Subject: Air gripper for our rental robot cells

We rent out small robot cells that load round parts into lathes and assembly fixtures. Hirers change often, and few of them maintain anything. We need a pneumatic three-jaw parallel gripper with a hole through its centre, about 1,500 a year.

It must centre a part from outside or from inside, opening 8 mm on diameter. At 0.5 MPa, and 30 mm out on the fingers, each jaw should give 62 N closing and 77 N opening, enough to carry 0.7 kg by friction with a safety factor of 4. It should repeat within 0.02 mm and run 60 cycles a minute. Supply is filtered, unlubricated air at 0.1 to 0.6 MPa. Cells stand in dry halls at 0 to 50 °C, and nobody will grease the gripper.

Our robots are small. Please stay under 500 g and 70 mm from mounting face to finger seats, and inside an 80 mm circle with the jaws open.

It has to fit what we own:
- Adapters with three M5 screws on a 44 mm circle, between the jaws, and a 4 mm pin on the same circle, midway between a jaw and a screw. Some adapters need M4 screws put in from the front at the same three places.
- Fingers with an 8 mm slot, a 2 mm cross key and two M4 screws 11 mm apart, the inner one 16 mm from the axis when closed.
- Ejector rods that need a 6 H10 guide, right up to the finger seats.
- M5 air fittings, and our usual 4 mm round cylinder switches to report open and closed.

Your maker can be any well-equipped precision engineering firm, with its own machining, sheet work and grinding, and the usual outside foundries, moulders, forges, extruders, heat treaters, platers and catalogue suppliers.

## Design

Heights run forward from the mounting face. Angles count from jaw 1.

**1. What the grip asks of the drive**

Each jaw moves 4 mm. The worst finger load asked for is the opening grip at full pressure: 77 × 0.6/0.5 = 92 N, 30 mm beyond the finger seat. The payload follows from the closing grip: 3 × 62 N × 0.15 friction / 4 = 7.0 N, or 0.7 kg.

**2. One piston for three jaws**

Three small cylinders, one per jaw, wouldn't centre a part, because nothing ties their strokes together. Three bell cranks on one piston would, but each needs a pivot and a sliding joint with line contact. I choose one piston that drives a wedge cam along the axis. Three sloping T-tracks in the cam hold a T-hook on each jaw, so the cam pushes the jaws open and pulls them closed.

**3. Wedge angle against length**

The wedge stands 36° from the axis. With 0.1 mm for backlash, the piston travels 4.1/tan 36° = 5.64 mm. At 20° it would travel 11.3 mm. Cylinder and head would each grow by 5.6 mm, taking the gripper from 63 to about 74 mm, over the limit. At 45° the closing force without friction falls to 101 N a jaw, which leaves little for friction.

**4. Bore**

I take a 32 mm bore and a 16 mm rod. At 0.5 MPa the piston gives 378 N opening, on 755 mm², and 303 N closing, on 606 mm². Closing, each jaw gets 303/3/tan 36° = 139 N before friction, so 45% must survive to reach 62 N. A 25 mm bore with the same rod gives only 67 N before friction. My hand estimate with good grease is about 78 N closing, still to be tested.

**5. A clear way through the middle**

A hollow piston rod as the ejector's guide would move 5.6 mm with the piston, so its end couldn't stay level with the finger seats. Instead a fixed stainless tube runs from the cap to the finger seats, and piston and cam slide round it. It is 7.9 mm outside and reamed 6 H10. Its front end steps down to 7 mm, so the cover plate's 7.4 mm hole traps the shoulder.

**6. Guiding jaws that carry long fingers**

Each jaw has a foot in a T-slot 14 wide and 6 high. The head is 62 mm across, wider than the 54 mm body, so that about 13 mm of the foot's top stays under the slot's lips when open. A 54 mm head would leave about 9 mm.

The worst load tips the foot with 92 N × 46.5 mm over about 11 mm of guide, or 390 N, ignoring the cam's help. The bevel thins the lips to 2.8 mm at the rim. If 5 mm of each lip carries half the load at its free edge, 2.5 mm out, it bends at 195 × 2.5/(5 × 2.8²/6) = 75 MPa, low against the yield of 6061-T6. Fatigue isn't shown: the load repeats at a sharp, hard anodised corner, and with less friction a jaw gives more than 92 N. It must be worked out before release, and the lips thickened if need be. An outside grip lifts the foot's inner end, so that end curves away on a 4 mm radius and no edge digs in.

The jaws are C45, hardened and ground in sets of three to their head, with 0.045 mm of play left after coating.

**7. Cam and piston as two pieces**

The cam is 26 mm across and the rod bore 16, so the two must join through the wall between them. The cam is 42CrMo4 for its sliding tracks; the piston is 6061-T6 to save mass. They meet in an M12 x 1 thread. The cam's thinnest neck, 10.6 outside and 8.2 inside, has 35 mm². The closing pull of 363 N at 0.6 MPa gives 10 MPa there. Tightening to 5 N m adds about 5,000/(0.2 × 12) = 2,080 N, or 59 MPa.

The hooks' bearing is smallest when closed, where lips and wings overlap by only 2.6 mm in height. The bearing area is about 9.5 mm² and the load 121 N/sin 36° = 206 N, or 22 MPa.

**8. Sealing without cut lips**

The body's bore steps from 34 at the circlip to 33 at the cap seal and opening port, then to 32. The piston's and cap's outer seals go in untouched by groove or port and are squeezed only by a cone. Raised lands on the piston keep both ports open at the ends of travel. The tube seal sits behind the cam's thread, so that thread sees no pressure. At 0.1 MPa the weaker side gives 61 N, against an estimated 15 N of seal drag from rest.

**9. Mounting, air and switches**

The three mounting holes are drilled 4.2, which is both the M5 tapping size and clearance for M4. One hole therefore serves both kinds of adapter. Two M5 ports enter the body's side at heights 9.5 and 28.5. Two round grooves, 4.4 mm with a 3.2 mm neck, hold the switches and open to the rear for their leads. A magnet ring in the piston works them. There is no other wiring.

**Making, at 1,500 a year**

That volume carries an extrusion die but hardly casting or stamping tools.
- Body: 6063-T6 extrusion with the switch grooves in the profile; sawn, bored, drilled, hard anodised, polished where seals run.
- Guide head: turned 6061-T6; cam pocket and T-slots milled in one clamping so that they share a centre; hard anodised.
- Jaws: milled C45, induction hardened, ground, phosphated.
- Cam: turned 42CrMo4, tracks milled on an indexing angle fixture, nitrocarburised.
- Piston and rear cap: turned 6061-T6, anodised; the piston's hexagon socket is broached.
- Centre tube: drawn 304 tube, reamed, turned at the ends, ground.
- Cover plate: laser cut 304 sheet, 1 mm, countersunk.
- Bought: seals, magnet ring, circlip, dowel, screws, label; and, packed with each gripper, two check valves for its air lines (not in the model yet).

**Assembly**

1. Fit the rod seal and dowel in the body, and the seals and magnet on the piston. Grease them.
2. Push the piston in from the rear. Screw in the cam from the front with thread locker, 5 N m, against a hexagon bit in the piston.
3. Fit the cap with its two O-rings, then the circlip.
4. Grease slots and tracks. Hold the head 3.9 mm off its seat and slide the jaws in until their mitred noses meet, 2.25 mm inside the closed place.
5. Push the head down. The hooks enter the tracks, which drive the jaws out to the closed place.
6. Tighten three M4 screws from the rear, 2 N m.
7. Feed in the tube from the front, fit the cover plate and label, and test for leaks, stroke and force.

For service, the tube comes out from the front. The head screws are reached only with the gripper off the robot, and new piston seals mean breaking the cam's thread locker.

**Check against the brief**

- Opening 8 mm on diameter: met; 5.64 × tan 36° less 0.1 is 4.0 mm a jaw.
- 62 N closing, 77 N opening at 30 mm: to be tested, since it depends on the grease.
- 0.7 kg: to be tested, since it rests on the 62 N and a friction of 0.15.
- Repeats within 0.02 mm: to be tested.
- 60 cycles a minute: to be tested; at 50 mm/s both strokes take 0.23 s.
- 0.1 to 0.6 MPa, unlubricated air, 0 to 50 °C: to be tested, chiefly cold starts at 0.1 MPa.
- No greasing: to be tested for life.
- Under 500 g: met, about 410 g (frame 270, piston group 52, jaws 3 × 29).
- Under 70 mm: met, 63 mm.
- Inside 80 mm when open: met, about 72 mm over the jaws' corners, without the air fittings. These have about 13 mm of room; their length is still to be asked.
- Adapters, fingers, ejector guide, fittings: met, with the pin hole at 270°, an 8 h9 finger pad, a 2 H9 key slot and M4 holes 16 and 27 mm from the axis, for adapter pins and fitting studs up to 4 mm long. The buyer must confirm those two lengths.
- Switches: grooves fit; switching points to be tested.

**Trade-offs and open points**

- No spring holds the jaws, so by itself the gripper lets go when the air goes, and a part could fall on someone. That hazard stays open until each gripper comes with two pilot-operated check valves with a hand release, one for each air line, to be fitted on the robot's arm close to the gripper. Pressure in the other line opens each valve. The jaws stay loaded after the supply is cut, so the trapped air must be let out by hand before anyone works on them. Before release, the valves must be tested for how long the gripper keeps hold of a 0.7 kg part with the supply cut and whether they still open at 0.1 MPa.
- The jaw slots are open to dirt. They need covers, unless the buyer can rule out lathe chips there.
- The piston stops metal to metal, so hirers must keep the flow controls set. Few can be relied on to, so fixed restrictors or soft stops must be added before release.
- The tube's exposed end has a 0.5 mm wall and can be dented.
- The head screws' counterbores leave 0.8 mm to the body's outside.

design.py (build123d, millimetres) builds the pieces and their assembly, and ends with product, the parts list, where each made piece names the folder of its shop programs. Its other words: bodies: what moves as one, the first standing still; joins: how the copies of a body hold; joints: a tree, each at 0 in the pose drawn; flexible: thin and springy; stops: copies that meet at the end of a range; couples: gears, screws, belts and cables; cables: drawn only; order: each copy with the way it comes from, and how far; show: about six seconds of the product at work; carries: the load of its use; yearly: how many are made in a year; spec: the ratings, loads, sizes and flows of such a product; lead: screwed in along its way; aside: pushed off its place meanwhile; drives: what moves each axis; tools: tool points with their payload.

FILE: design.py
"""Three-jaw parallel air gripper with a through-hole: 32 mm bore, 8 mm stroke on diameter."""
from math import asin, cos, degrees, pi, radians, sin, sqrt, tan

from build123d import *


# Layout: z from the rear face to the jaws, which stand closed in the cover plate's notches and open outward
JAW_ANGLES = (0, 120, 240)
BETWEEN_JAWS = (60, 180, 300)
BOLT_R = 22  # mounting holes, dowel and switch grooves share this circle
JAW_STROKE, JAW_LASH = 4, 0.1  # the piston also takes up the hooks' backlash
WEDGE_ANGLE = 36  # from the axis
WEDGE_SLOPE = tan(radians(WEDGE_ANGLE))
PISTON_STROKE = (JAW_STROKE + JAW_LASH) / WEDGE_SLOPE
EDGE = 0.3  # broken edges and lead-ins
SEAL_LEAD, SEAL_LEAD_ANGLE = 1.0, 20  # where a seal is pushed over an edge
SEAL_LEAD_R = SEAL_LEAD * tan(radians(SEAL_LEAD_ANGLE))
HARD_COAT, PHOSPHATE = 0.0125, 0.005  # what a face grows by: half of 25 um hard anodising, and the jaws' phosphate
# Play on diameter or width comes off the inner part: what is left in the finished product, and the coats of both parts
BORE_PLAY = PILOT_PLAY = 0.05 + 4 * HARD_COAT
JAW_PLAY = 0.045 + 2 * HARD_COAT + 2 * PHOSPHATE  # a set of three jaws is ground to the gauged slots of its head
HOOK_PLAY, SHANK_PLAY = 0.07 + 2 * PHOSPHATE, 0.04
DRILL_POINT = 118

# Body
BODY_D, BODY_L = 54, 36
BORE_D, BORE_END = 32, 30
ROD_BORE_D = 16
# The bore steps down from the rear, so that each seal is clear of the circlip's groove and the port, and is squeezed by a cone only
CLIP_BORE_D, CLIP_GROOVE_D, CLIP_GROOVE_W, CLIP_Z = 34, 35.7, 1.6, 2.5  # DIN 472 34 x 1.5
CAP_BORE_D, CAP_BORE_END = 33, 11  # it runs on past the opening port
CAP_SEAT_Z, CAP_SEAT_ANGLE = 4.7, 30  # the seat's cone also leads the cap seal in
CAP_SEAT_L = (CLIP_BORE_D - CAP_BORE_D) / 2 / tan(radians(CAP_SEAT_ANGLE))
BORE_START = CAP_BORE_END + (CAP_BORE_D - BORE_D) / 2 / tan(radians(SEAL_LEAD_ANGLE))
PILOT_D, PILOT_H = 28, 1.5  # centres the head
SWITCH_ANGLES = (-20, 20)
SWITCH_D, SWITCH_TAPER = 4.4, 13  # round groove for 4 mm auto switches; its walls close in toward the lips
SWITCH_LIP_R, SWITCH_MOUTH, SWITCH_CORNER = 24.9, 5, 0.4
MOUNT_D, MOUNT_CBORE_D, MOUNT_CBORE_DEPTH = 4.2, 8, 7  # front mounting: M4 socket screws on PCD 44
MOUNT_THREAD, MOUNT_THREAD_DEPTH = 5, 12  # rear mounting: M5 on PCD 44, with 10 of full thread above the tap's lead
LOCATOR_ANGLE, LOCATOR_D, LOCATOR_DEPTH, LOCATOR_DRILL = 270, 4, 4, 3.8  # for the adapter's 4 mm pin
OPEN_PORT, CLOSE_PORT = (140, 9.5), (100, 28.5)  # angle and height
PORT_THREAD, PORT_THREAD_DEPTH, PORT_DRILL, PORT_DRILL_DEPTH = 5, 6.5, 4.2, 7.8  # M5 x 0.8 air ports for fittings with a 4 mm stud, with 4.5 of full thread above the tap's lead
PORT_FACE_D, PORT_FACE_R, PORT_PASSAGE_D = 10, 26.3, 2  # spot face for the fitting's gasket

# Head screws and dowel
SCREW_D, SCREW_L, SCREW_HEAD_D, SCREW_HEAD_H, SCREW_KEY = 4, 35, 7, 4, 3  # ISO 4762 M4 x 35
SCREW_R, SCREW_HOLE_D, SCREW_CBORE_D, SCREW_SEAT_Z = 22.5, 4.5, 7.4, 7  # midway between the circlip's groove and the outside
DOWEL_D, DOWEL_L, DOWEL_PROUD = 3, 8, 3  # ISO 8734 3 m6 x 8
DOWEL_PRESS_D, DOWEL_DRILL = 2.98, 2.8
DOWEL_SLOT_W, DOWEL_SLOT_L = 3.05, 4  # a radial slot in the head: the pilot centres it, the dowel only clocks it
DOWEL_PRESS_DEPTH, DOWEL_SLOT_DEPTH = DOWEL_L - DOWEL_PROUD + 1, DOWEL_PROUD + 1
REAM_RUNOUT = 0.6  # drilled past a blind reamed hole

# Guide head, from its rear face
HEAD_D, HEAD_H, NECK_H = 62, 18, 2.5
HEAD_BEVEL_W, HEAD_BEVEL_ANGLE = 3, 30
HEAD_BEVEL_H = HEAD_BEVEL_W * tan(radians(HEAD_BEVEL_ANGLE))
PILOT_DEPTH = PILOT_H + 0.2
SLOT_Z, SLOT_W, SLOT_H, SLOT_NECK_W = 7.5, 14, 6, 9
SLOT_LEAD, SLOT_LEAD_ANGLE = 0.6, 30  # the slots' walls flare at the rim
SLOT_RELIEF = 1  # grease channel from the rim to the head screw; inside that the floor bears the jaw's heel
RECESS_D = 34
TOP_Z = BODY_L + HEAD_H

# Cover plate and its screws
PLATE_D, PLATE_HOLE_D = RECESS_D - 0.4, 7.4
PLATE_T = 1
RECESS_Z = HEAD_H - PLATE_T
NOTCH_R, NOTCH_W, NOTCH_CORNER = 10.5, SLOT_NECK_W, 0.5
COVER_SCREW_R = 12.5
COVER_SCREW_D, COVER_SCREW_L, COVER_SCREW_HEAD_D, COVER_SCREW_RIM = 2, 5, 3.5, 0.1  # JCIS 10-70 countersunk M2 x 5
CROSS_SPAN, CROSS_W, CROSS_DEPTH = 2.2, 0.5, 1.1  # cross recess
PLATE_SCREW_HOLE_D, PLATE_CSK_D = 2.4, COVER_SCREW_HEAD_D + 2 * COVER_SCREW_RIM
COVER_THREAD_DEPTH, COVER_DRILL, COVER_DRILL_DEPTH = 4.8, 1.6, 5.8

# Jaw, from its inner face and the underside of its foot
JAW_R, JAW_Z = 11.5, BODY_L + SLOT_Z
JAW_L, JAW_H, JAW_EDGE = 20, 19.5, 0.25
JAW_W = 7.98 - 2 * PHOSPHATE  # the pad for the finger is 8 h9, in the middle of its tolerance when coated
FOOT_W, FOOT_H = SLOT_W - JAW_PLAY, SLOT_H - JAW_PLAY
JAW_ROOT, FOOT_LEAD = 0.5, 0.5  # inside corners of the hardened part, and its lead-in
RUNNER_R, RUNNER_L = 4, 1.8  # the foot's top curves away at its inner end, where it bears under the slot's lips
PAD_H, RELIEF_W, RELIEF_DEPTH = 3.2, 1.5, 0.5
KEY_W, KEY_DEPTH = 2.01 + 2 * PHOSPHATE, 2  # the cross slot for the finger's key is 2 H9, likewise
FINGER_PITCH, FINGER_THREAD, FINGER_CSK_D = 11, 4, 5  # two M4 x 0.7 for the finger
FINGER_THREAD_DEPTH, FINGER_DRILL, FINGER_DRILL_DEPTH = 9.8, 3.3, 11  # 8 of full thread above the tap's lead
FINGER_X = ((JAW_L - FINGER_PITCH) / 2, (JAW_L + FINGER_PITCH) / 2)
HOOK_TOP, HOOK_NOSE = 8.5, -7.2  # the hook reaches in under the cover plate
HOOK_TOE = 0.5  # the wings' lower edge is cut square: it doesn't scrape the slot's floor, and lets the cam's lips in
JAW_ENTRY = 2.25  # so far inside their closed place the three mitred noses meet, and the hooks stand over the mouths of the cam's tracks

# Wedge cam, from its shoulder, and the jaws' hooks
CAM_Z, CAM_H, CAM_D, CAM_TOP_D = 37.9, 9.2, 26, 24
CAM_SKIRT_D, CAM_SKIRT_H = 24, 4.8  # this step cuts the lips' lower ends square
CAM_FLAT_R, CAM_CORNER, CAM_ROOM = 10.2, 5, 0.3  # three flats pass the cover screws
CAM_BORE_D = 8.2
CAM_PILOT_D, CAM_PILOT_L, CAM_RELIEF_D, CAM_RELIEF_W = 12.5, 1.8, 10.6, 2
CAM_THREAD, CAM_PITCH, CAM_SHANK_L, CAM_TIP = 12, 1, 15.5, 0.7  # M12 x 1
TRACK_R = 5  # the track's floor at the cam's top face
TRACK_W, TRACK_T, TRACK_NECK_W = 8.4, 3, 5  # its corners are as sharp as the T-slot cutter's
TRACK_LEAD = 0.5  # chamfer round each track's mouth
HOOK_T, HOOK_NECK_W, HOOK_GAP = TRACK_T - HOOK_PLAY, TRACK_NECK_W - 2 * JAW_ROOT, 3.2
HOOK_HEEL = TRACK_R + (CAM_Z + CAM_H - JAW_Z) * WEDGE_SLOPE - JAW_R  # where the hook's face meets the foot's underside
HEAD_LIFT = CAM_Z + CAM_H - JAW_Z + EDGE  # with the head so far off its seat, the jaws pass over the cam

# Rear cap, from the face that bears on the circlip
CLIP_T, CLIP_LUG, CLIP_BACK, CLIP_HOLE_D, CLIP_GAP = 1.5, 5.4, 3.3, 2.5, 6.8  # DIN 472 34 x 1.5
CAP_Z, CAP_T, CAP_D = CLIP_Z + CLIP_T, 4.7, CAP_BORE_D - BORE_PLAY
CAP_FLANGE_D, CAP_FLANGE_T = CLIP_BORE_D - BORE_PLAY, 0.6
CAP_BOSS_D, CAP_BOSS_H, SOCKET_DEPTH = 18, 1.7, 5
CAP_HOLE_D = 6.3  # it stands clear of the tube's bore, which alone guides an ejector rod

# Piston, from the land that stops on the cap
PISTON_Z = CAP_Z + CAP_T
PISTON_D, ROD_D = BORE_D - BORE_PLAY, ROD_BORE_D - BORE_PLAY
PISTON_L, ROD_END = BORE_END - PISTON_STROKE - PISTON_Z, CAM_Z - PISTON_Z
REAR_LAND_D, FRONT_LAND_D, LAND_H = 18, 24, 2.5  # the lands keep both ports open at the stroke's ends
ROD_THREAD_DEPTH, ROD_DRILL_DEPTH = CAM_SHANK_L + 1.5 * CAM_PITCH, CAM_SHANK_L + 3.2 * CAM_PITCH
HEX_AF, HEX_DEPTH = 10.1, 3.5  # socket for a 10 mm hexagon bit, to ISO 4762 when coated
HEX_DRILL, HEX_DRILL_DEPTH, HEX_MOUTH_D = 10.2, 5, 11.9  # with room for the broach's chips
MAGNET_Z, MAGNET_OD, MAGNET_ID, MAGNET_W, MAGNET_CUT = 8.8, 31.4, 27, 3, 0.5
MAGNET_GROOVE_W = MAGNET_W + 0.1

# Centre tube
THROUGH_D, TUBE_TIP_D, TUBE_PROUD, TUBE_EDGE = 6, 7, 9, 0.15  # through-hole 6 H10
TUBE_SEAT_D, TUBE_D, TUBE_END_PLAY = 8, 7.9, 0.3
TUBE_Z = CAP_Z + CAP_T - SOCKET_DEPTH
TUBE_L, TUBE_SHOULDER = TOP_Z + TUBE_PROUD - TUBE_Z, TOP_Z - PLATE_T - TUBE_END_PLAY - TUBE_Z

# Sliding seals are low-friction pneumatic profiles, as bore, outside and width; static ones are O-rings, as bore and cord
# Their grooves as floor diameter, width and middle along the piece
PISTON_SEAL, PISTON_GROOVE = (24, BORE_D, 3), (24, 3.25, 6.1)
ROD_SEAL, ROD_GROOVE = (ROD_BORE_D, 20, 2.2), (20, 2.5, 32.5)  # near the chamber, which leaves the rod a long bearing at the cam's end
TUBE_SEAL, PISTON_TUBE_GROOVE = (TUBE_SEAT_D, 12, 2.2), (12, 2.5, 7.6)
CAP_RING, CAP_GROOVE = (30.5, 1.5), (30.6, 2, 2.8)
SOCKET_RING, CAP_TUBE_GROOVE = (7.5, 1.5), (10.2, 2, 2.6)  # it grips the tube harder than the piston's seal drags it
LIP_SPREAD, LIP_T, HEEL_ROOM = 0.25, 0.5, 0.2  # a free lip stands out so far, and the heel stands back
BEAD_D, WEB_T = 1.8, 1  # the piston seal's bead rides on a thin, springy web

# Rating label
LABEL_W, LABEL_H, LABEL_T, LABEL_Z, LABEL_ANGLE = 26, 16, 0.1, 2.2, -62.5
LABEL_ARC = degrees(LABEL_W / (BODY_D / 2 + LABEL_T / 2))

UP = (Align.CENTER, Align.CENTER, Align.MIN)
DOWN = (Align.CENTER, Align.CENTER, Align.MAX)


def polar(r, angle):
    return r * cos(radians(angle)), r * sin(radians(angle))


def around(r, angles, z=0, up=True):
    """Places on a circle, on a face that looks up or down."""
    return [Location((*polar(r, a), z), (0 if up else 180, 0, 0)) for a in angles]


def point_length(d):
    return d / 2 / tan(radians(DRILL_POINT / 2))


def half_section(points, grooves=()):
    """Half a turned piece from its corners (r, z), less its grooves: (open at this diameter, floor diameter, width, middle)."""
    with BuildSketch(Plane.XZ) as section:
        Polygon(*points, align=None)
        for mouth_d, floor_d, width, z in grooves:
            with Locations((mouth_d / 2, z)):
                Rectangle(abs(floor_d - mouth_d), width, mode=Mode.SUBTRACT)
    return section.sketch


def drilled(steps, mouth=EDGE, through=False):
    """The room of a hole along -z: steps of (diameter, depth), a chamfered mouth, and the drill's point if it is blind."""
    corners, top = [(0, 0), (steps[0][0] / 2 + mouth, 0)], mouth
    for d, depth in steps:
        corners += [(d / 2, -top), (d / 2, -depth)]
        top = depth
    corners.append((0, -top - (0 if through else point_length(steps[-1][0]))))
    with BuildPart() as room:
        revolve(half_section(list(dict.fromkeys(corners))), Axis.Z)
    return room.part


def body_section():
    """The extruded profile with its two switch grooves."""
    x, y = polar(SWITCH_D / 2, 90 - SWITCH_TAPER)
    lip = y - (SWITCH_LIP_R - BOLT_R - x) * tan(radians(SWITCH_TAPER))
    flare = BODY_D / 2 - SWITCH_LIP_R
    side = [(BOLT_R + x, y), (SWITCH_LIP_R, lip), (SWITCH_LIP_R, SWITCH_MOUTH / 2), (SWITCH_LIP_R + flare, SWITCH_MOUTH / 2 + flare)]
    with BuildSketch() as groove:
        with Locations((BOLT_R, 0)):
            Circle(SWITCH_D / 2)
        Polygon(*[(u, -v) for u, v in side], *side[::-1], align=None)
    with BuildSketch() as section:
        Circle(BODY_D / 2)
        with Locations(*[Rot(Z=a) for a in SWITCH_ANGLES]):
            add(groove.sketch, mode=Mode.SUBTRACT)
        fillet([v for v in section.vertices() if v.X > 0 and abs(v.Y) > 1 and Vector(v).length > SWITCH_LIP_R], SWITCH_CORNER)
    return section.sketch


def cam_section(room=0.0):
    """The cam seen along its axis; with room, the pocket that it runs in."""
    with BuildSketch() as section:
        Circle(CAM_D / 2 + room)
        RegularPolygon(CAM_FLAT_R + room, 3, major_radius=False, mode=Mode.INTERSECT)
        fillet([v for v in section.vertices() if abs(v.Y) > 1], CAM_CORNER + room)
    return section.sketch


def body_bore():
    """The body's inside, from the rear face to the pilot."""
    top = BODY_L + PILOT_H
    return [(CLIP_BORE_D / 2 + EDGE, 0), (CLIP_BORE_D / 2, EDGE), (CLIP_BORE_D / 2, CAP_SEAT_Z), (CAP_BORE_D / 2, CAP_SEAT_Z + CAP_SEAT_L), (CAP_BORE_D / 2, CAP_BORE_END), (BORE_D / 2, BORE_START),
            (BORE_D / 2, BORE_END), (ROD_BORE_D / 2 + EDGE, BORE_END), (ROD_BORE_D / 2, BORE_END + EDGE), (ROD_BORE_D / 2, top - EDGE), (ROD_BORE_D / 2 + EDGE, top)]


def body_front():
    """The body's pilot and front face, from the axis outward."""
    pilot, top = (PILOT_D - PILOT_PLAY) / 2, BODY_L + PILOT_H
    return [(pilot - EDGE, top), (pilot, top - EDGE), (pilot, BODY_L), (BODY_D / 2 - EDGE, BODY_L), (BODY_D / 2 + EDGE, BODY_L - 2 * EDGE)]


def make_body():
    turned = body_bore() + body_front() + [(BODY_D / 2 + EDGE, 2 * EDGE), (BODY_D / 2 - EDGE, 0)]
    grooves = [(CLIP_BORE_D, CLIP_GROOVE_D, CLIP_GROOVE_W, CLIP_Z + CLIP_GROOVE_W / 2), (ROD_BORE_D, *ROD_GROOVE)]
    with BuildPart() as body:
        extrude(body_section(), BODY_L + PILOT_H)
        revolve(half_section(turned, grooves), Axis.Z, mode=Mode.INTERSECT)
        with Locations(*around(BOLT_R, BETWEEN_JAWS, up=False)):
            add(drilled([(MOUNT_THREAD, MOUNT_THREAD_DEPTH), (MOUNT_D, BODY_L)], through=True), mode=Mode.SUBTRACT)
        with Locations(*around(SCREW_R, JAW_ANGLES, up=False)):
            add(drilled([(SCREW_CBORE_D, SCREW_SEAT_Z), (SCREW_HOLE_D, BODY_L)], mouth=0, through=True), mode=Mode.SUBTRACT)
        with Locations(*around(BOLT_R, [LOCATOR_ANGLE], up=False)):
            add(drilled([(LOCATOR_D, LOCATOR_DEPTH), (LOCATOR_DRILL, LOCATOR_DEPTH + REAM_RUNOUT)]), mode=Mode.SUBTRACT)
        with Locations(*around(BOLT_R, [LOCATOR_ANGLE], BODY_L)):
            add(drilled([(DOWEL_PRESS_D, DOWEL_PRESS_DEPTH), (DOWEL_DRILL, DOWEL_PRESS_DEPTH + REAM_RUNOUT)]), mode=Mode.SUBTRACT)
        for angle, z in (OPEN_PORT, CLOSE_PORT):
            with Locations(Plane((*polar(PORT_FACE_R, angle), z), z_dir=(*polar(1, angle), 0))):
                Cylinder(PORT_FACE_D / 2, BODY_D / 2 - PORT_FACE_R + 1, align=UP, mode=Mode.SUBTRACT)
                add(drilled([(PORT_THREAD, PORT_THREAD_DEPTH), (PORT_DRILL, PORT_DRILL_DEPTH)]), mode=Mode.SUBTRACT)
                Hole(PORT_PASSAGE_D / 2, PORT_FACE_R - BORE_D / 2 + 1)
    return body.part


def head_outside():
    """The head's outside, from the rear face to the top."""
    neck, rim = BODY_D / 2, HEAD_D / 2
    return [(neck - EDGE, 0), (neck, EDGE), (neck, NECK_H), (rim - EDGE, NECK_H), (rim, NECK_H + EDGE), (rim, HEAD_H - HEAD_BEVEL_H), (rim - HEAD_BEVEL_W, HEAD_H)]


def plate_recess():
    """The seat for the cover plate, from the head's top inward."""
    return [(RECESS_D / 2 + EDGE / 2, HEAD_H), (RECESS_D / 2, HEAD_H - EDGE / 2), (RECESS_D / 2, RECESS_Z)]


def pilot_recess():
    """The seat for the body's pilot, from the head's rear face inward."""
    return [(PILOT_D / 2 + EDGE, 0), (PILOT_D / 2, EDGE), (PILOT_D / 2, PILOT_DEPTH)]


def slot_flare():
    """A T-slot's wall at the rim, seen from the front: where it starts to flare, and a point outside the head."""
    start = sqrt(HEAD_D**2 - SLOT_W**2) / 2 - SLOT_LEAD
    return [(start, SLOT_W / 2), (HEAD_D / 2, SLOT_W / 2 + (HEAD_D / 2 - start) * tan(radians(SLOT_LEAD_ANGLE)))]


def make_head():
    with BuildPart() as head:
        revolve(half_section(head_outside() + plate_recess() + [(0, RECESS_Z), (0, PILOT_DEPTH)] + pilot_recess()[::-1]), Axis.Z)
        extrude(cam_section(CAM_ROOM), HEAD_H, mode=Mode.SUBTRACT)
        chamfer(head.faces().filter_by(Plane.XY).sort_by(Axis.Z)[1].inner_wires()[0].edges(), EDGE)  # leads the cam in
        for angle in JAW_ANGLES:
            with BuildSketch(Plane.YZ.rotated((0, 0, angle))):  # T-slot
                with Locations((0, SLOT_Z)):
                    Rectangle(SLOT_W, SLOT_H, align=(Align.CENTER, Align.MIN))
                    Rectangle(SLOT_NECK_W, HEAD_H, align=(Align.CENTER, Align.MIN))
            extrude(amount=HEAD_D, mode=Mode.SUBTRACT)
        with BuildSketch(Plane.XY.offset(SLOT_Z)):  # the slots' mouths
            with PolarLocations(0, len(JAW_ANGLES)):
                Polygon(*[(x, -y) for x, y in slot_flare()], *slot_flare()[::-1], align=None)
        extrude(amount=SLOT_H, mode=Mode.SUBTRACT)
        with BuildSketch(Plane.XY.offset(SLOT_Z)):  # grease channels
            with PolarLocations(HEAD_D / 2, len(JAW_ANGLES)):
                SlotCenterToCenter(HEAD_D - 2 * SCREW_R, SLOT_NECK_W)
        extrude(amount=-SLOT_RELIEF, mode=Mode.SUBTRACT)
        with Locations(*around(BOLT_R, BETWEEN_JAWS, HEAD_H)):
            add(drilled([(MOUNT_CBORE_D, MOUNT_CBORE_DEPTH), (MOUNT_D, HEAD_H)], through=True), mode=Mode.SUBTRACT)
        with Locations(*around(COVER_SCREW_R, BETWEEN_JAWS, RECESS_Z)):
            add(drilled([(COVER_SCREW_D, COVER_THREAD_DEPTH), (COVER_DRILL, COVER_DRILL_DEPTH)]), mode=Mode.SUBTRACT)
        with Locations(*around(SCREW_R, JAW_ANGLES, up=False)):
            add(drilled([(SCREW_D, SLOT_Z)], through=True), mode=Mode.SUBTRACT)
        with BuildSketch():  # the dowel's slot
            with PolarLocations(BOLT_R, 1, LOCATOR_ANGLE):
                SlotOverall(DOWEL_SLOT_L, DOWEL_SLOT_W)
        extrude(amount=DOWEL_SLOT_DEPTH, mode=Mode.SUBTRACT)
        chamfer(head.edges(Select.LAST).group_by(Axis.Z)[0], EDGE)
    return head.part


def slope_plane(r, z, angle=0):
    """A section square to the wedge, through a point of its face: x runs across, y away from the axis, and the normal uphill."""
    uphill = (*polar(-sin(radians(WEDGE_ANGLE)), angle), cos(radians(WEDGE_ANGLE)))
    return Plane((*polar(r, angle), z), x_dir=(*polar(1, angle - 90), 0), z_dir=uphill)


def hook_x(z, behind=0.0):
    """On the jaw: x of the hook's sloping face at height z, or of a plane so far behind it."""
    return HOOK_HEEL - z * WEDGE_SLOPE + behind / cos(radians(WEDGE_ANGLE))


def jaw_side():
    """The jaw seen from the side (x, z)."""
    return [(HOOK_HEEL, 0), (JAW_L, 0), (JAW_L, JAW_H), (0, JAW_H), (0, HOOK_TOP), (HOOK_NOSE, HOOK_TOP), (HOOK_NOSE, (HOOK_HEEL - HOOK_NOSE) / WEDGE_SLOPE)]


def runner_centre():
    """On the jaw (x, z): the centre of the curve at the inner end of the foot's top."""
    return hook_x(FOOT_H, HOOK_T + HOOK_GAP) + RUNNER_L, FOOT_H - RUNNER_R


def mitre_y(x):
    """On the jaw: y of the mitre on its nose, which lies midway to the next jaw when the three meet."""
    return (x + JAW_R - JAW_ENTRY) * tan(pi / len(JAW_ANGLES))


def make_jaw():
    crest, below = runner_centre()
    with BuildPart() as jaw:
        with BuildSketch(Plane.XZ) as side_view:
            Polygon(*jaw_side(), align=None)
            fillet(side_view.vertices().sort_by_distance((0, HOOK_TOP))[0], JAW_ROOT)
        extrude(amount=FOOT_W / 2, both=True)
        with BuildSketch(Plane.YZ.offset(crest)) as shoulders:  # the web stands on the foot
            with Locations(*[(side * (JAW_W + FOOT_W) / 2, FOOT_H) for side in (-1, 1)]):
                RectangleRounded(FOOT_W, JAW_H, JAW_ROOT, align=(Align.CENTER, Align.MIN))
        extrude(amount=JAW_L, mode=Mode.SUBTRACT)
        revolve(shoulders.sketch.faces(), Axis((crest, 0, below), (0, -1, 0)), 90, mode=Mode.SUBTRACT)  # the runners
        with BuildSketch(slope_plane(HOOK_HEEL, 0)):  # the T-hook: two wings as wide as the web, and behind them the grooves for the cam's lips
            for side in (-1, 1):
                with Locations((side * (JAW_W + FOOT_W) / 2, HOOK_T + HOOK_GAP)):
                    Rectangle(FOOT_W, JAW_L, align=(Align.CENTER, Align.MAX))
                with Locations((side * (HOOK_NECK_W + FOOT_W) / 2, HOOK_T)):
                    RectangleRounded(FOOT_W, HOOK_GAP, JAW_ROOT, align=(Align.CENTER, Align.MIN))
                with Locations((side * FOOT_W / 2, HOOK_T + HOOK_GAP)):  # leads the foot into its slot
                    RegularPolygon(FOOT_LEAD, 4)
        extrude(amount=JAW_H, both=True, mode=Mode.SUBTRACT)
        with BuildSketch():  # the wings' toes
            with Locations(*[(hook_x(HOOK_TOE, HOOK_T), side * (HOOK_NECK_W + FOOT_W) / 2) for side in (-1, 1)]):
                RectangleRounded(HOOK_GAP, FOOT_W, JAW_ROOT, align=(Align.MIN, Align.CENTER))
        extrude(amount=2 * HOOK_TOE, mode=Mode.SUBTRACT)
        with BuildSketch():  # the nose's mitres
            Polygon((HOOK_NOSE, mitre_y(HOOK_NOSE)), (HOOK_NOSE + 1, mitre_y(HOOK_NOSE + 1)), (HOOK_NOSE, mitre_y(HOOK_NOSE + 1)), align=None)
            mirror(about=Plane.XZ)
        extrude(amount=HOOK_TOP, mode=Mode.SUBTRACT)
        flanks = jaw.faces().sort_by(Axis.Y)
        chamfer([edge for end in (0, -1) for edge in flanks[end].edges() if edge.center().X > JAW_L / 3], JAW_EDGE)  # the foot's edges

        # The finger pad
        with BuildSketch(Plane.XY.offset(JAW_H - PAD_H)):
            with Locations((JAW_L / 2, 0)):
                Rectangle(JAW_L, JAW_W)
                Rectangle(JAW_L - 2 * RELIEF_DEPTH, JAW_W - 2 * RELIEF_DEPTH, mode=Mode.SUBTRACT)
        extrude(amount=-RELIEF_W, mode=Mode.SUBTRACT)
        with Locations((JAW_L / 2, 0, JAW_H)):
            Box(KEY_W, JAW_W, KEY_DEPTH, align=DOWN, mode=Mode.SUBTRACT)
        corners = [e for e in jaw.edges().filter_by(Axis.Z).filter_by_position(Axis.Z, JAW_H - PAD_H, JAW_H) if abs(e.center().X - JAW_L / 2) > KEY_W]
        chamfer(jaw.edges().group_by(Axis.Z)[-1] + corners, JAW_EDGE)
        mouth = (FINGER_CSK_D - FINGER_THREAD) / 2
        with Locations(*[(x, 0, JAW_H) for x in FINGER_X]):
            add(drilled([(FINGER_THREAD, FINGER_THREAD_DEPTH), (FINGER_DRILL, FINGER_DRILL_DEPTH)], mouth), mode=Mode.SUBTRACT)
    return jaw.part


def cam_shank():
    """The cam's outside from its tip to its rim, without the thread's relief."""
    thread, pilot = CAM_THREAD / 2, (CAM_PILOT_D - SHANK_PLAY) / 2
    return [(thread - CAM_TIP, -CAM_SHANK_L), (thread, CAM_TIP - CAM_SHANK_L), (thread, -CAM_PILOT_L), (pilot, pilot - thread - CAM_PILOT_L), (pilot, 0),
            (CAM_SKIRT_D / 2, 0), (CAM_SKIRT_D / 2, CAM_SKIRT_H), (CAM_D / 2, CAM_SKIRT_H)]


def cam_top():
    """The cam's outside from its rim to its top face."""
    return [(CAM_D / 2, CAM_H - (CAM_D - CAM_TOP_D) / 2 / WEDGE_SLOPE), (CAM_TOP_D / 2, CAM_H)]


def track_mouth():
    """The opening of a track in the cam's top face, with its chamfer."""
    across = TRACK_T / cos(radians(WEDGE_ANGLE))
    with BuildSketch() as mouth:
        with Locations((TRACK_R + TRACK_LEAD * WEDGE_SLOPE + across / 2, 0)):
            RectangleRounded(across + 2 * TRACK_LEAD, TRACK_W + 2 * TRACK_LEAD, TRACK_LEAD + EDGE)
    return mouth.sketch


def make_cam():
    bore = CAM_BORE_D / 2
    inside = [(bore + EDGE, CAM_H), (bore, CAM_H - EDGE), (bore, EDGE - CAM_SHANK_L), (bore + EDGE, -CAM_SHANK_L)]
    relief = (CAM_THREAD, CAM_RELIEF_D, CAM_RELIEF_W, -CAM_PILOT_L - CAM_RELIEF_W / 2)
    with BuildPart() as cam:
        revolve(half_section(cam_shank() + cam_top() + inside, [relief]), Axis.Z)
        with BuildSketch():
            Circle(CAM_D)
            add(cam_section(), mode=Mode.SUBTRACT)
        extrude(amount=CAM_H, mode=Mode.SUBTRACT)
        for angle in JAW_ANGLES:
            with BuildSketch(slope_plane(TRACK_R, CAM_H, angle)):  # sloping T-track
                Rectangle(TRACK_W, TRACK_T, align=(Align.CENTER, Align.MIN))
                Rectangle(TRACK_NECK_W, CAM_H, align=(Align.CENTER, Align.MIN))
            extrude(amount=CAM_D, both=True, mode=Mode.SUBTRACT)
            extrude(Location((0, 0, CAM_H), angle) * track_mouth(), -TRACK_LEAD - EDGE / 2, taper=45, mode=Mode.SUBTRACT)
    return cam.part


def piston_rear():
    """The piston's outside from its rear land to its rim."""
    land, rim = REAR_LAND_D / 2, PISTON_D / 2
    return [(land - EDGE, 0), (land, EDGE), (land, LAND_H), (rim - EDGE, LAND_H), (rim, LAND_H + EDGE)]


def piston_front():
    """The piston's outside from its rim to the rod's end."""
    rim, land, rod, face = PISTON_D / 2, FRONT_LAND_D / 2, ROD_D / 2, PISTON_L - LAND_H
    return [(rim, face - EDGE), (rim - EDGE, face), (land, face), (land, PISTON_L - EDGE), (land - EDGE, PISTON_L),
            (rod, PISTON_L), (rod, ROD_END - SEAL_LEAD), (rod - SEAL_LEAD_R, ROD_END)]


def rod_mouth():
    """The seat for the cam's pilot, from the rod's end to the thread."""
    pilot, depth = CAM_PILOT_D / 2, CAM_PILOT_L + EDGE
    return [(pilot + EDGE, ROD_END), (pilot, ROD_END - EDGE), (pilot, ROD_END - depth), (CAM_THREAD / 2, ROD_END - depth - pilot + CAM_THREAD / 2)]


def make_piston():
    seat, core = TUBE_SEAT_D / 2, CAM_THREAD - CAM_PITCH
    inside = [(CAM_THREAD / 2, ROD_END - ROD_THREAD_DEPTH), (core / 2, ROD_END - ROD_THREAD_DEPTH), (core / 2, ROD_END - ROD_DRILL_DEPTH),
              (seat, ROD_END - ROD_DRILL_DEPTH - point_length(core - TUBE_SEAT_D)), (seat, HEX_DRILL_DEPTH + point_length(HEX_DRILL - TUBE_SEAT_D)),
              (HEX_DRILL / 2, HEX_DRILL_DEPTH), (HEX_DRILL / 2, (HEX_MOUTH_D - HEX_DRILL) / 2), (HEX_MOUTH_D / 2, 0)]
    grooves = [(PISTON_D, *PISTON_GROOVE), (PISTON_D, MAGNET_ID, MAGNET_GROOVE_W, MAGNET_Z + MAGNET_W / 2), (TUBE_SEAT_D, *PISTON_TUBE_GROOVE)]
    with BuildPart() as piston:
        revolve(half_section(piston_rear() + piston_front() + rod_mouth() + inside, grooves), Axis.Z)
        with BuildSketch():
            RegularPolygon(HEX_AF / 2, 6, major_radius=False)
        extrude(amount=HEX_DEPTH, mode=Mode.SUBTRACT)
    return piston.part


def cap_rear():
    """The cap's outside from its boss to its rim."""
    boss = CAP_BOSS_D / 2
    return [(boss - EDGE, -CAP_BOSS_H), (boss, EDGE - CAP_BOSS_H), (boss, 0), (CAP_FLANGE_D / 2, 0)]


def cap_front():
    """The cap's outside from its flange, over the cone by which it seats in the body, to its front face."""
    return [(CAP_FLANGE_D / 2, CAP_FLANGE_T), (CAP_D / 2, CAP_FLANGE_T + CAP_SEAT_L), (CAP_D / 2, CAP_T - EDGE), (CAP_D / 2 - EDGE, CAP_T)]


def cap_socket():
    """The socket for the tube's rear end."""
    seat, floor = TUBE_SEAT_D / 2, CAP_T - SOCKET_DEPTH
    return [(seat + EDGE, CAP_T), (seat, CAP_T - EDGE), (seat, floor), (CAP_HOLE_D / 2, floor)]


def make_cap():
    mouth = [(CAP_HOLE_D / 2, EDGE - CAP_BOSS_H), (CAP_HOLE_D / 2 + EDGE, -CAP_BOSS_H)]
    with BuildPart() as cap:
        revolve(half_section(cap_rear() + cap_front() + cap_socket() + mouth, [(CAP_D, *CAP_GROOVE), (TUBE_SEAT_D, *CAP_TUBE_GROOVE)]), Axis.Z)
    return cap.part


def make_tube():
    bore, stem, tip = THROUGH_D / 2, TUBE_D / 2, TUBE_TIP_D / 2
    corners = [(bore + TUBE_EDGE, 0), (stem - SEAL_LEAD_R, 0), (stem, SEAL_LEAD), (stem, TUBE_SHOULDER), (tip, TUBE_SHOULDER), (tip, TUBE_L - TUBE_EDGE),
               (tip - TUBE_EDGE, TUBE_L), (bore + TUBE_EDGE, TUBE_L), (bore, TUBE_L - TUBE_EDGE), (bore, TUBE_EDGE)]
    with BuildPart() as tube:
        revolve(half_section(corners), Axis.Z)
    return tube.part


def plate_outline():
    with BuildSketch() as outline:
        Circle(PLATE_D / 2)
        with PolarLocations(NOTCH_R, len(JAW_ANGLES)):
            Rectangle(PLATE_D / 2, NOTCH_W, align=(Align.MIN, Align.CENTER), mode=Mode.SUBTRACT)
        fillet(outline.vertices(), NOTCH_CORNER)
    return outline.sketch


def make_plate():
    with BuildPart() as plate:
        extrude(plate_outline(), PLATE_T)
        with Locations((0, 0, PLATE_T)):
            Hole(PLATE_HOLE_D / 2)
        with Locations(*around(COVER_SCREW_R, BETWEEN_JAWS, PLATE_T)):
            CounterSinkHole(PLATE_SCREW_HOLE_D / 2, PLATE_CSK_D / 2, counter_sink_angle=90)
    return plate.part


def make_label():
    with BuildPart() as label:
        with BuildSketch(Plane.XZ):
            with Locations((BODY_D / 2, 0)):
                Rectangle(LABEL_T, LABEL_H, align=(Align.MIN, Align.MIN))
        revolve(axis=Axis.Z, revolution_arc=LABEL_ARC)
    return label.part


def make_head_screw():
    with BuildPart() as screw:
        Cylinder(SCREW_HEAD_D / 2, SCREW_HEAD_H, align=UP)
        Cylinder(SCREW_D / 2, SCREW_L, align=DOWN)
        chamfer([screw.edges().sort_by(Axis.Z)[end] for end in (0, -1)], 0.1 * SCREW_D)
        with BuildSketch(Plane.XY.offset(SCREW_HEAD_H)):
            RegularPolygon(SCREW_KEY / 2, 6, major_radius=False)
        extrude(amount=-0.55 * SCREW_HEAD_H, mode=Mode.SUBTRACT)
    return screw.part


def make_cover_screw():
    head, shank = COVER_SCREW_HEAD_D / 2, COVER_SCREW_D / 2
    corners = [(0, 0), (0, -COVER_SCREW_L), (shank - EDGE, -COVER_SCREW_L), (shank, EDGE - COVER_SCREW_L), (shank, shank - head - COVER_SCREW_RIM), (head, -COVER_SCREW_RIM), (head, 0)]
    with BuildPart() as screw:
        revolve(half_section(corners), Axis.Z)
        for plane in (Plane.XZ, Plane.YZ):  # cross recess
            with BuildSketch(plane):
                Polygon((-CROSS_SPAN / 2, 0), (-CROSS_W, -CROSS_DEPTH), (CROSS_W, -CROSS_DEPTH), (CROSS_SPAN / 2, 0), align=None)
            extrude(amount=CROSS_W / 2, both=True, mode=Mode.SUBTRACT)
    return screw.part


def make_dowel():
    with BuildPart() as dowel:
        Cylinder(DOWEL_D / 2, DOWEL_L, align=UP)
        chamfer(dowel.edges().filter_by(GeomType.CIRCLE), EDGE)
    return dowel.part


def make_circlip():
    outer = CLIP_GROOVE_D / 2
    reach, across = outer - CLIP_LUG + CLIP_HOLE_D, CLIP_GAP / 2 + CLIP_HOLE_D  # the plier holes
    turn = asin(across / reach)
    with BuildPart() as ring:
        with BuildSketch() as flat:
            Circle(outer + CLIP_BACK)
            with Locations((0, -0.2 * CLIP_BACK)):  # off centre: the ring thins toward its lugs
                Circle(outer - 0.8 * CLIP_BACK, mode=Mode.SUBTRACT)
            with Locations(Rot(Z=degrees(turn))):
                with Locations((-CLIP_GAP / 4, -outer)):
                    Rectangle(2 * CLIP_HOLE_D + CLIP_GAP / 2, 2 * CLIP_LUG)
            mirror(about=Plane.YZ)
            Circle(outer, mode=Mode.INTERSECT)
            Rectangle(CLIP_GAP, 2 * outer, align=(Align.CENTER, Align.MAX), mode=Mode.SUBTRACT)
            fillet(flat.vertices(), 0.2 * CLIP_BACK)
            with Locations(*[(side * across, -reach * cos(turn)) for side in (-1, 1)]):
                Circle(CLIP_HOLE_D / 2, mode=Mode.SUBTRACT)
        extrude(amount=CLIP_T)
    return ring.part


def make_magnet():
    with BuildPart() as magnet:
        with BuildSketch():
            Circle(MAGNET_OD / 2)
            Circle(MAGNET_ID / 2, mode=Mode.SUBTRACT)
            Rectangle(MAGNET_OD, MAGNET_CUT, align=(Align.MAX, Align.CENTER), mode=Mode.SUBTRACT)  # its cut lies away from the switches
        extrude(amount=MAGNET_W)
    return magnet.part


def make_o_ring(bore, cord):
    with BuildPart() as ring:
        Torus((bore + cord) / 2, cord / 2)
    return ring.part


def make_lip_seal(bore, outside, width):
    """A U-section whose lips open toward -z, to the pressure."""
    middle, half, end = (bore + outside) / 4, (outside - bore) / 4, width / 2
    side = [(half - HEEL_ROOM, end), (half - HEEL_ROOM, HEEL_ROOM), (half + LIP_SPREAD, LIP_SPREAD - end), (half + LIP_SPREAD - LIP_T, -end), (HEEL_ROOM, 0)]
    with BuildPart() as seal:
        revolve(half_section([(middle - r, z) for r, z in side] + [(middle + r, z) for r, z in side[::-1]]), Axis.Z)
    return seal.part


def make_piston_seal(bore, outside, width):
    root, bead = (bore - LIP_SPREAD + BEAD_D) / 2, (outside - BEAD_D) / 2 + LIP_SPREAD
    with BuildPart() as seal:
        with BuildSketch(Plane.XZ):
            with Locations((root, 0)):
                SlotOverall(width, BEAD_D, rotation=90)
                Rectangle(bead - root, WEB_T, align=(Align.MIN, Align.CENTER))
            with Locations((bead, 0)):
                Ellipse(BEAD_D / 2, width / 2 - HEEL_ROOM)
        revolve(axis=Axis.Z)
    return seal.part

if __name__ == "__main__":
    jaw, head_screw, cover_screw = make_jaw(), make_head_screw(), make_cover_screw()
    assembly = Compound(children=[
        Location((0, 0, 0)) * make_body(),  # Body-1
        Location((0, 0, BODY_L)) * make_head(),  # Guide head-1
        *[Location((*polar(JAW_R, a), JAW_Z), a) * jaw for a in JAW_ANGLES],  # Jaw
        Location((0, 0, CAM_Z)) * make_cam(),  # Wedge cam-1
        Location((0, 0, PISTON_Z)) * make_piston(),  # Piston-1
        Location((0, 0, CAP_Z)) * make_cap(),  # Rear cap-1
        Location((0, 0, TUBE_Z)) * make_tube(),  # Centre tube-1
        Location((0, 0, TOP_Z - PLATE_T)) * make_plate(),  # Cover plate-1
        Location((0, 0, LABEL_Z), LABEL_ANGLE - LABEL_ARC / 2) * make_label(),  # Label-1
        *[place * cover_screw for place in around(COVER_SCREW_R, BETWEEN_JAWS, TOP_Z)],  # Cover screw
        *[place * head_screw for place in around(SCREW_R, JAW_ANGLES, SCREW_SEAT_Z, up=False)],  # Head screw
        Location((*polar(BOLT_R, LOCATOR_ANGLE), BODY_L + DOWEL_PROUD - DOWEL_L)) * make_dowel(),  # Dowel-1
        Location((0, 0, CLIP_Z)) * make_circlip(),  # Circlip-1
        Location((0, 0, PISTON_Z + MAGNET_Z)) * make_magnet(),  # Magnet-1
        Location((0, 0, PISTON_Z + PISTON_GROOVE[2])) * make_piston_seal(*PISTON_SEAL),  # Piston seal-1
        Location((0, 0, ROD_GROOVE[2])) * make_lip_seal(*ROD_SEAL),  # Rod seal-1
        Location((0, 0, CAP_Z + CAP_GROOVE[2])) * make_o_ring(*CAP_RING),  # Cap seal-1
        Location((0, 0, PISTON_Z + PISTON_TUBE_GROOVE[2])) * make_lip_seal(*TUBE_SEAL),  # Tube seal-1
        Location((0, 0, CAP_Z + CAP_TUBE_GROOVE[2])) * make_o_ring(*SOCKET_RING),  # Socket seal-1
    ])

# Ratings
RATED_MPA, PEAK_MPA = 0.5, 0.6
OPENING_AREA, CLOSING_AREA = pi / 4 * (BORE_D**2 - TUBE_D**2), pi / 4 * (BORE_D**2 - ROD_D**2)
OPENING_GRIP, GRIP_Z = 77, JAW_Z + JAW_H + 30  # newtons a jaw at the rated pressure, 30 mm out on the fingers; 62 closing
PAYLOAD_KG = 0.7  # an estimate: the closing grip at a friction of 0.15, with a safety factor of 4
JAWS = list(enumerate(JAW_ANGLES, 1))
FROM_FRONT, FROM_REAR = [0, 0, 1], [0, 0, -1]
PISTON_PARTS = ["Piston-1", "Wedge cam-1", "Magnet-1", "Piston seal-1", "Tube seal-1"]
CYLINDER_PARTS = ["Body-1", "Rod seal-1", "Dowel-1", *PISTON_PARTS, "Rear cap-1", "Cap seal-1", "Socket seal-1", "Circlip-1"]


def o_ring(size):
    return {"bought": "ORING {}x{}".format(*size), "material": "rubber NBR", "finish": "black rubber"}


def air_seal(kind, size, grams):
    return {"bought": "low-friction pneumatic {} {} x {} x {}, NBR 70, 10 bar".format(kind, *size), "material": "rubber NBR", "finish": "black rubber", "grams": grams}


product = {
    "name": "Three-jaw parallel air gripper with through-hole, 32 mm bore",
    "yearly": 1500,
    "pieces": {
        "Body": {"folder": "body", "material": "aluminium 6063-T6", "finish": "#c3c4c1 anodised aluminium"},
        "Guide head": {"folder": "guide_head", "material": "aluminium 6061-T6", "finish": "#c3c4c1 anodised aluminium"},
        "Jaw": {"folder": "jaw", "material": "steel C45", "finish": "#514f48 phosphated steel"},
        "Wedge cam": {"folder": "wedge_cam", "material": "alloy steel 42CrMo4", "finish": "blackened steel",
                      "threads": [{"male": True, "d": CAM_THREAD, "pitch": CAM_PITCH, "from": [0, 0, -CAM_PILOT_L - CAM_RELIEF_W], "to": [0, 0, -CAM_SHANK_L]}]},
        "Piston": {"folder": "piston", "material": "aluminium 6061-T6", "finish": "hard anodised aluminium",
                   "threads": [{"male": False, "d": CAM_THREAD, "pitch": CAM_PITCH, "from": [0, 0, rod_mouth()[-1][1]], "to": [0, 0, ROD_END - ROD_THREAD_DEPTH]}]},
        "Rear cap": {"folder": "rear_cap", "material": "aluminium 6061-T6", "finish": "anodised aluminium"},
        "Centre tube": {"folder": "centre_tube", "material": "stainless steel 304", "finish": "polished stainless steel"},
        "Cover plate": {"folder": "cover_plate", "material": "stainless steel 304", "finish": "#4b504e polished stainless steel"},
        "Label": {"bought": "blank self-adhesive polyester label 26 x 16", "material": "PET", "finish": "#e4e4e8 plastic", "grams": 0.06},
        "Cover screw": {"bought": "countersunk cross-recess screw M2 x 5, JCIS 10-70 type 3", "material": "steel", "finish": "nickel steel", "grams": 0.14,
                        "threads": [{"male": True, "d": COVER_SCREW_D, "pitch": 0.4, "from": [0, 0, -PLATE_T], "to": [0, 0, -COVER_SCREW_L]}]},
        "Head screw": {"bought": f"ISO4762 M{SCREW_D}x{SCREW_L}", "finish": "nickel steel"},
        "Dowel": {"bought": "hardened dowel pin 3 m6 x 8, steel, ISO 8734", "material": "hardened steel, 60 HRC", "finish": "ground steel", "grams": 0.44},
        "Circlip": {"bought": "bore circlip DIN 472 34 x 1.5, groove 35.7 x 1.6", "material": "spring steel", "finish": "blackened spring steel", "grams": 3.1, "flexible": True},
        "Magnet": {"bought": "split rubber magnet ring 31.4 x 27 x 3, ferrite in NBR, magnetised along", "material": "rubber NBR", "finish": "#3a302b rubber", "grams": 2.2},
        "Piston seal": air_seal("double-acting piston profile seal", PISTON_SEAL, 0.8),
        "Rod seal": air_seal("u-cup lip seal", ROD_SEAL, 0.2),
        "Tube seal": air_seal("u-cup lip seal", TUBE_SEAL, 0.1),
        "Cap seal": o_ring(CAP_RING),
        "Socket seal": o_ring(SOCKET_RING),
    },
    "bodies": {
        "frame": ["Body-1", "Guide head-1"],
        "piston": PISTON_PARTS,
        **{f"jaw {n}": [f"Jaw-{n}"] for n, _ in JAWS},
    },
    "joins": [["Dowel-1", "Body-1", "press"], ["Wedge cam-1", "Piston-1", "glue"], ["Label-1", "Body-1", "glue"]],
    "joints": [
        {"name": "piston", "type": "slide", "on": "frame", "moves": "piston", "at": [0, 0, BORE_END], "axis": [0, 0, 1], "range": [0, PISTON_STROKE]},
        *[{"name": f"jaw {n}", "type": "slide", "on": "frame", "moves": f"jaw {n}", "at": [*polar(BOLT_R, a), JAW_Z + SLOT_H / 2], "axis": [*polar(1, a), 0],
           "range": [0, JAW_STROKE + JAW_LASH]} for n, a in JAWS],
    ],
    "couples": [{"follows": f"jaw {n}", "drive": "piston", "ratio": WEDGE_SLOPE, "between": [f"Jaw-{n}", "Wedge cam-1"]} for n, _ in JAWS],
    "stops": [{"joint": "piston", "at": 0, "between": ["Piston-1", "Rear cap-1"]}, {"joint": "piston", "at": PISTON_STROKE, "between": ["Piston-1", "Body-1"]}],
    # Supply: filtered air at 0.1 to 0.6 MPa from a 5/2 valve outside the gripper. The rear port feeds the room behind the piston and opens the jaws;
    # the front port feeds the rod side and closes them. There is no electric part: 24 V auto switches are options that slide into the grooves.
    "cables": [],
    # The drive is rated on its weaker, closing side; flow controls outside the gripper set its speed, which is an estimate
    "drives": [{"joint": "piston", "by": ["Body-1", "Piston-1"], "rated": round(RATED_MPA * CLOSING_AREA), "peak": round(PEAK_MPA * CLOSING_AREA), "speed": 50, "brake": False}],
    "tools": [{"on": "Guide head-1", "at": [0, 0, GRIP_Z], "payload_kg": PAYLOAD_KG}],
    "carries": [{"on": [f"Jaw-{n}" for n, _ in JAWS], "newtons": round(9.81 * PAYLOAD_KG)}],
    # Greased for life as it is built: lithium soap air-cylinder grease on seals, bore, rod and tube; 0.5 g of MoS2 grease on each jaw's foot, hook, slot and track
    "order": [
        {"put": ["Body-1"]},
        {"put": ["Rod seal-1"], "from": FROM_FRONT, "travel": 10},
        {"put": ["Dowel-1"], "from": FROM_FRONT, "travel": 10},
        {"group": "piston", "steps": [
            {"put": ["Piston-1"]},
            {"put": ["Piston seal-1"], "from": FROM_REAR, "travel": 10},
            {"put": ["Magnet-1"], "from": FROM_FRONT, "travel": 25},
            {"put": ["Tube seal-1"], "from": FROM_REAR, "travel": 12},
        ]},
        {"put": ["@piston"], "from": FROM_REAR, "travel": 50},
        # The cam is screwed on in the open, by its three flats, against a hexagon bit in the piston's socket: 5 N m
        {"put": ["Wedge cam-1"], "from": FROM_FRONT, "travel": 20, "lead": CAM_PITCH, "at": [0, 0, CAM_Z]},
        {"group": "cap", "steps": [
            {"put": ["Rear cap-1"]},
            {"put": ["Cap seal-1"], "from": FROM_FRONT, "travel": 10},
            {"put": ["Socket seal-1"], "from": FROM_FRONT, "travel": 10},
        ]},
        {"put": ["@cap"], "from": FROM_REAR, "travel": 15},
        {"put": ["Circlip-1"], "from": FROM_REAR, "travel": 10},
        {"put": ["Guide head-1"], "from": FROM_FRONT, "travel": 20},
        # The head waits HEAD_LIFT off its seat while the jaws slide in, one by one, until their noses meet. One straight push then seats it:
        # the cam's lips enter behind the wings, and its tracks drive the jaws back out by JAW_ENTRY, to their place
        *[{"put": [f"Jaw-{n}"], "path": [[*polar(-JAW_ENTRY, a), 0], [*polar(30, a), 0]],
           "aside": {**{copy: [0, 0, -HEAD_LIFT] for copy in CYLINDER_PARTS}, **{f"Jaw-{k}": [*polar(-JAW_ENTRY, b), 0] for k, b in JAWS[:n - 1]}}} for n, a in JAWS],
        {"put": [f"Head screw-{n}" for n, _ in JAWS], "from": FROM_REAR, "travel": 50},  # 2 N m
        {"put": ["Centre tube-1"], "from": FROM_FRONT, "travel": 65},
        {"put": ["Cover plate-1"], "from": FROM_FRONT, "travel": 15},
        {"put": [f"Cover screw-{n}" for n, _ in JAWS], "from": FROM_FRONT, "travel": 20},
        {"put": ["Label-1"], "from": [*polar(1, LABEL_ANGLE), 0], "travel": 10},
    ],
    "show": [{"move": {"piston": stroke}, "seconds": seconds} for seconds in (1.5, 0.75, 0.75) for stroke in (PISTON_STROKE, 0)],
    "spec": {
        "size": [JAW_R + JAW_L + HEAD_D / 2, HEAD_D, JAW_Z + JAW_H],
        "grams": 410,
        "mates": [["Body-1", "PCD 44"], ["Body-1", "M5"], ["Guide head-1", "PCD 44"], ["Jaw-1", "M4"], ["Jaw-1", f"holes {FINGER_PITCH}"]],
        "work": [{"drive": "piston", "by": "fluid", "out": "jaw 1", "travel": JAW_STROKE, "newtons": len(JAWS) * OPENING_GRIP, "rated": round(RATED_MPA * OPENING_AREA)}],
        "loads": [{"in": "Body-1", "bar": 10 * PEAK_MPA},
                  *[{"on": f"Jaw-{n}", "newtons": round(OPENING_GRIP * PEAK_MPA / RATED_MPA), "way": [*polar(-1, a), 0], "at": [*polar(JAW_R + JAW_L / 2, a), GRIP_Z]} for n, a in JAWS]],
        "flows": [{"of": "air", "bar": 10 * PEAK_MPA, "in": [*polar(PORT_FACE_R - 1, angle), z], "out": [*polar(BORE_D / 2 - 2, angle), z], "bore": PORT_PASSAGE_D - 0.2} for angle, z in (OPEN_PORT, CLOSE_PORT)],
    },
}
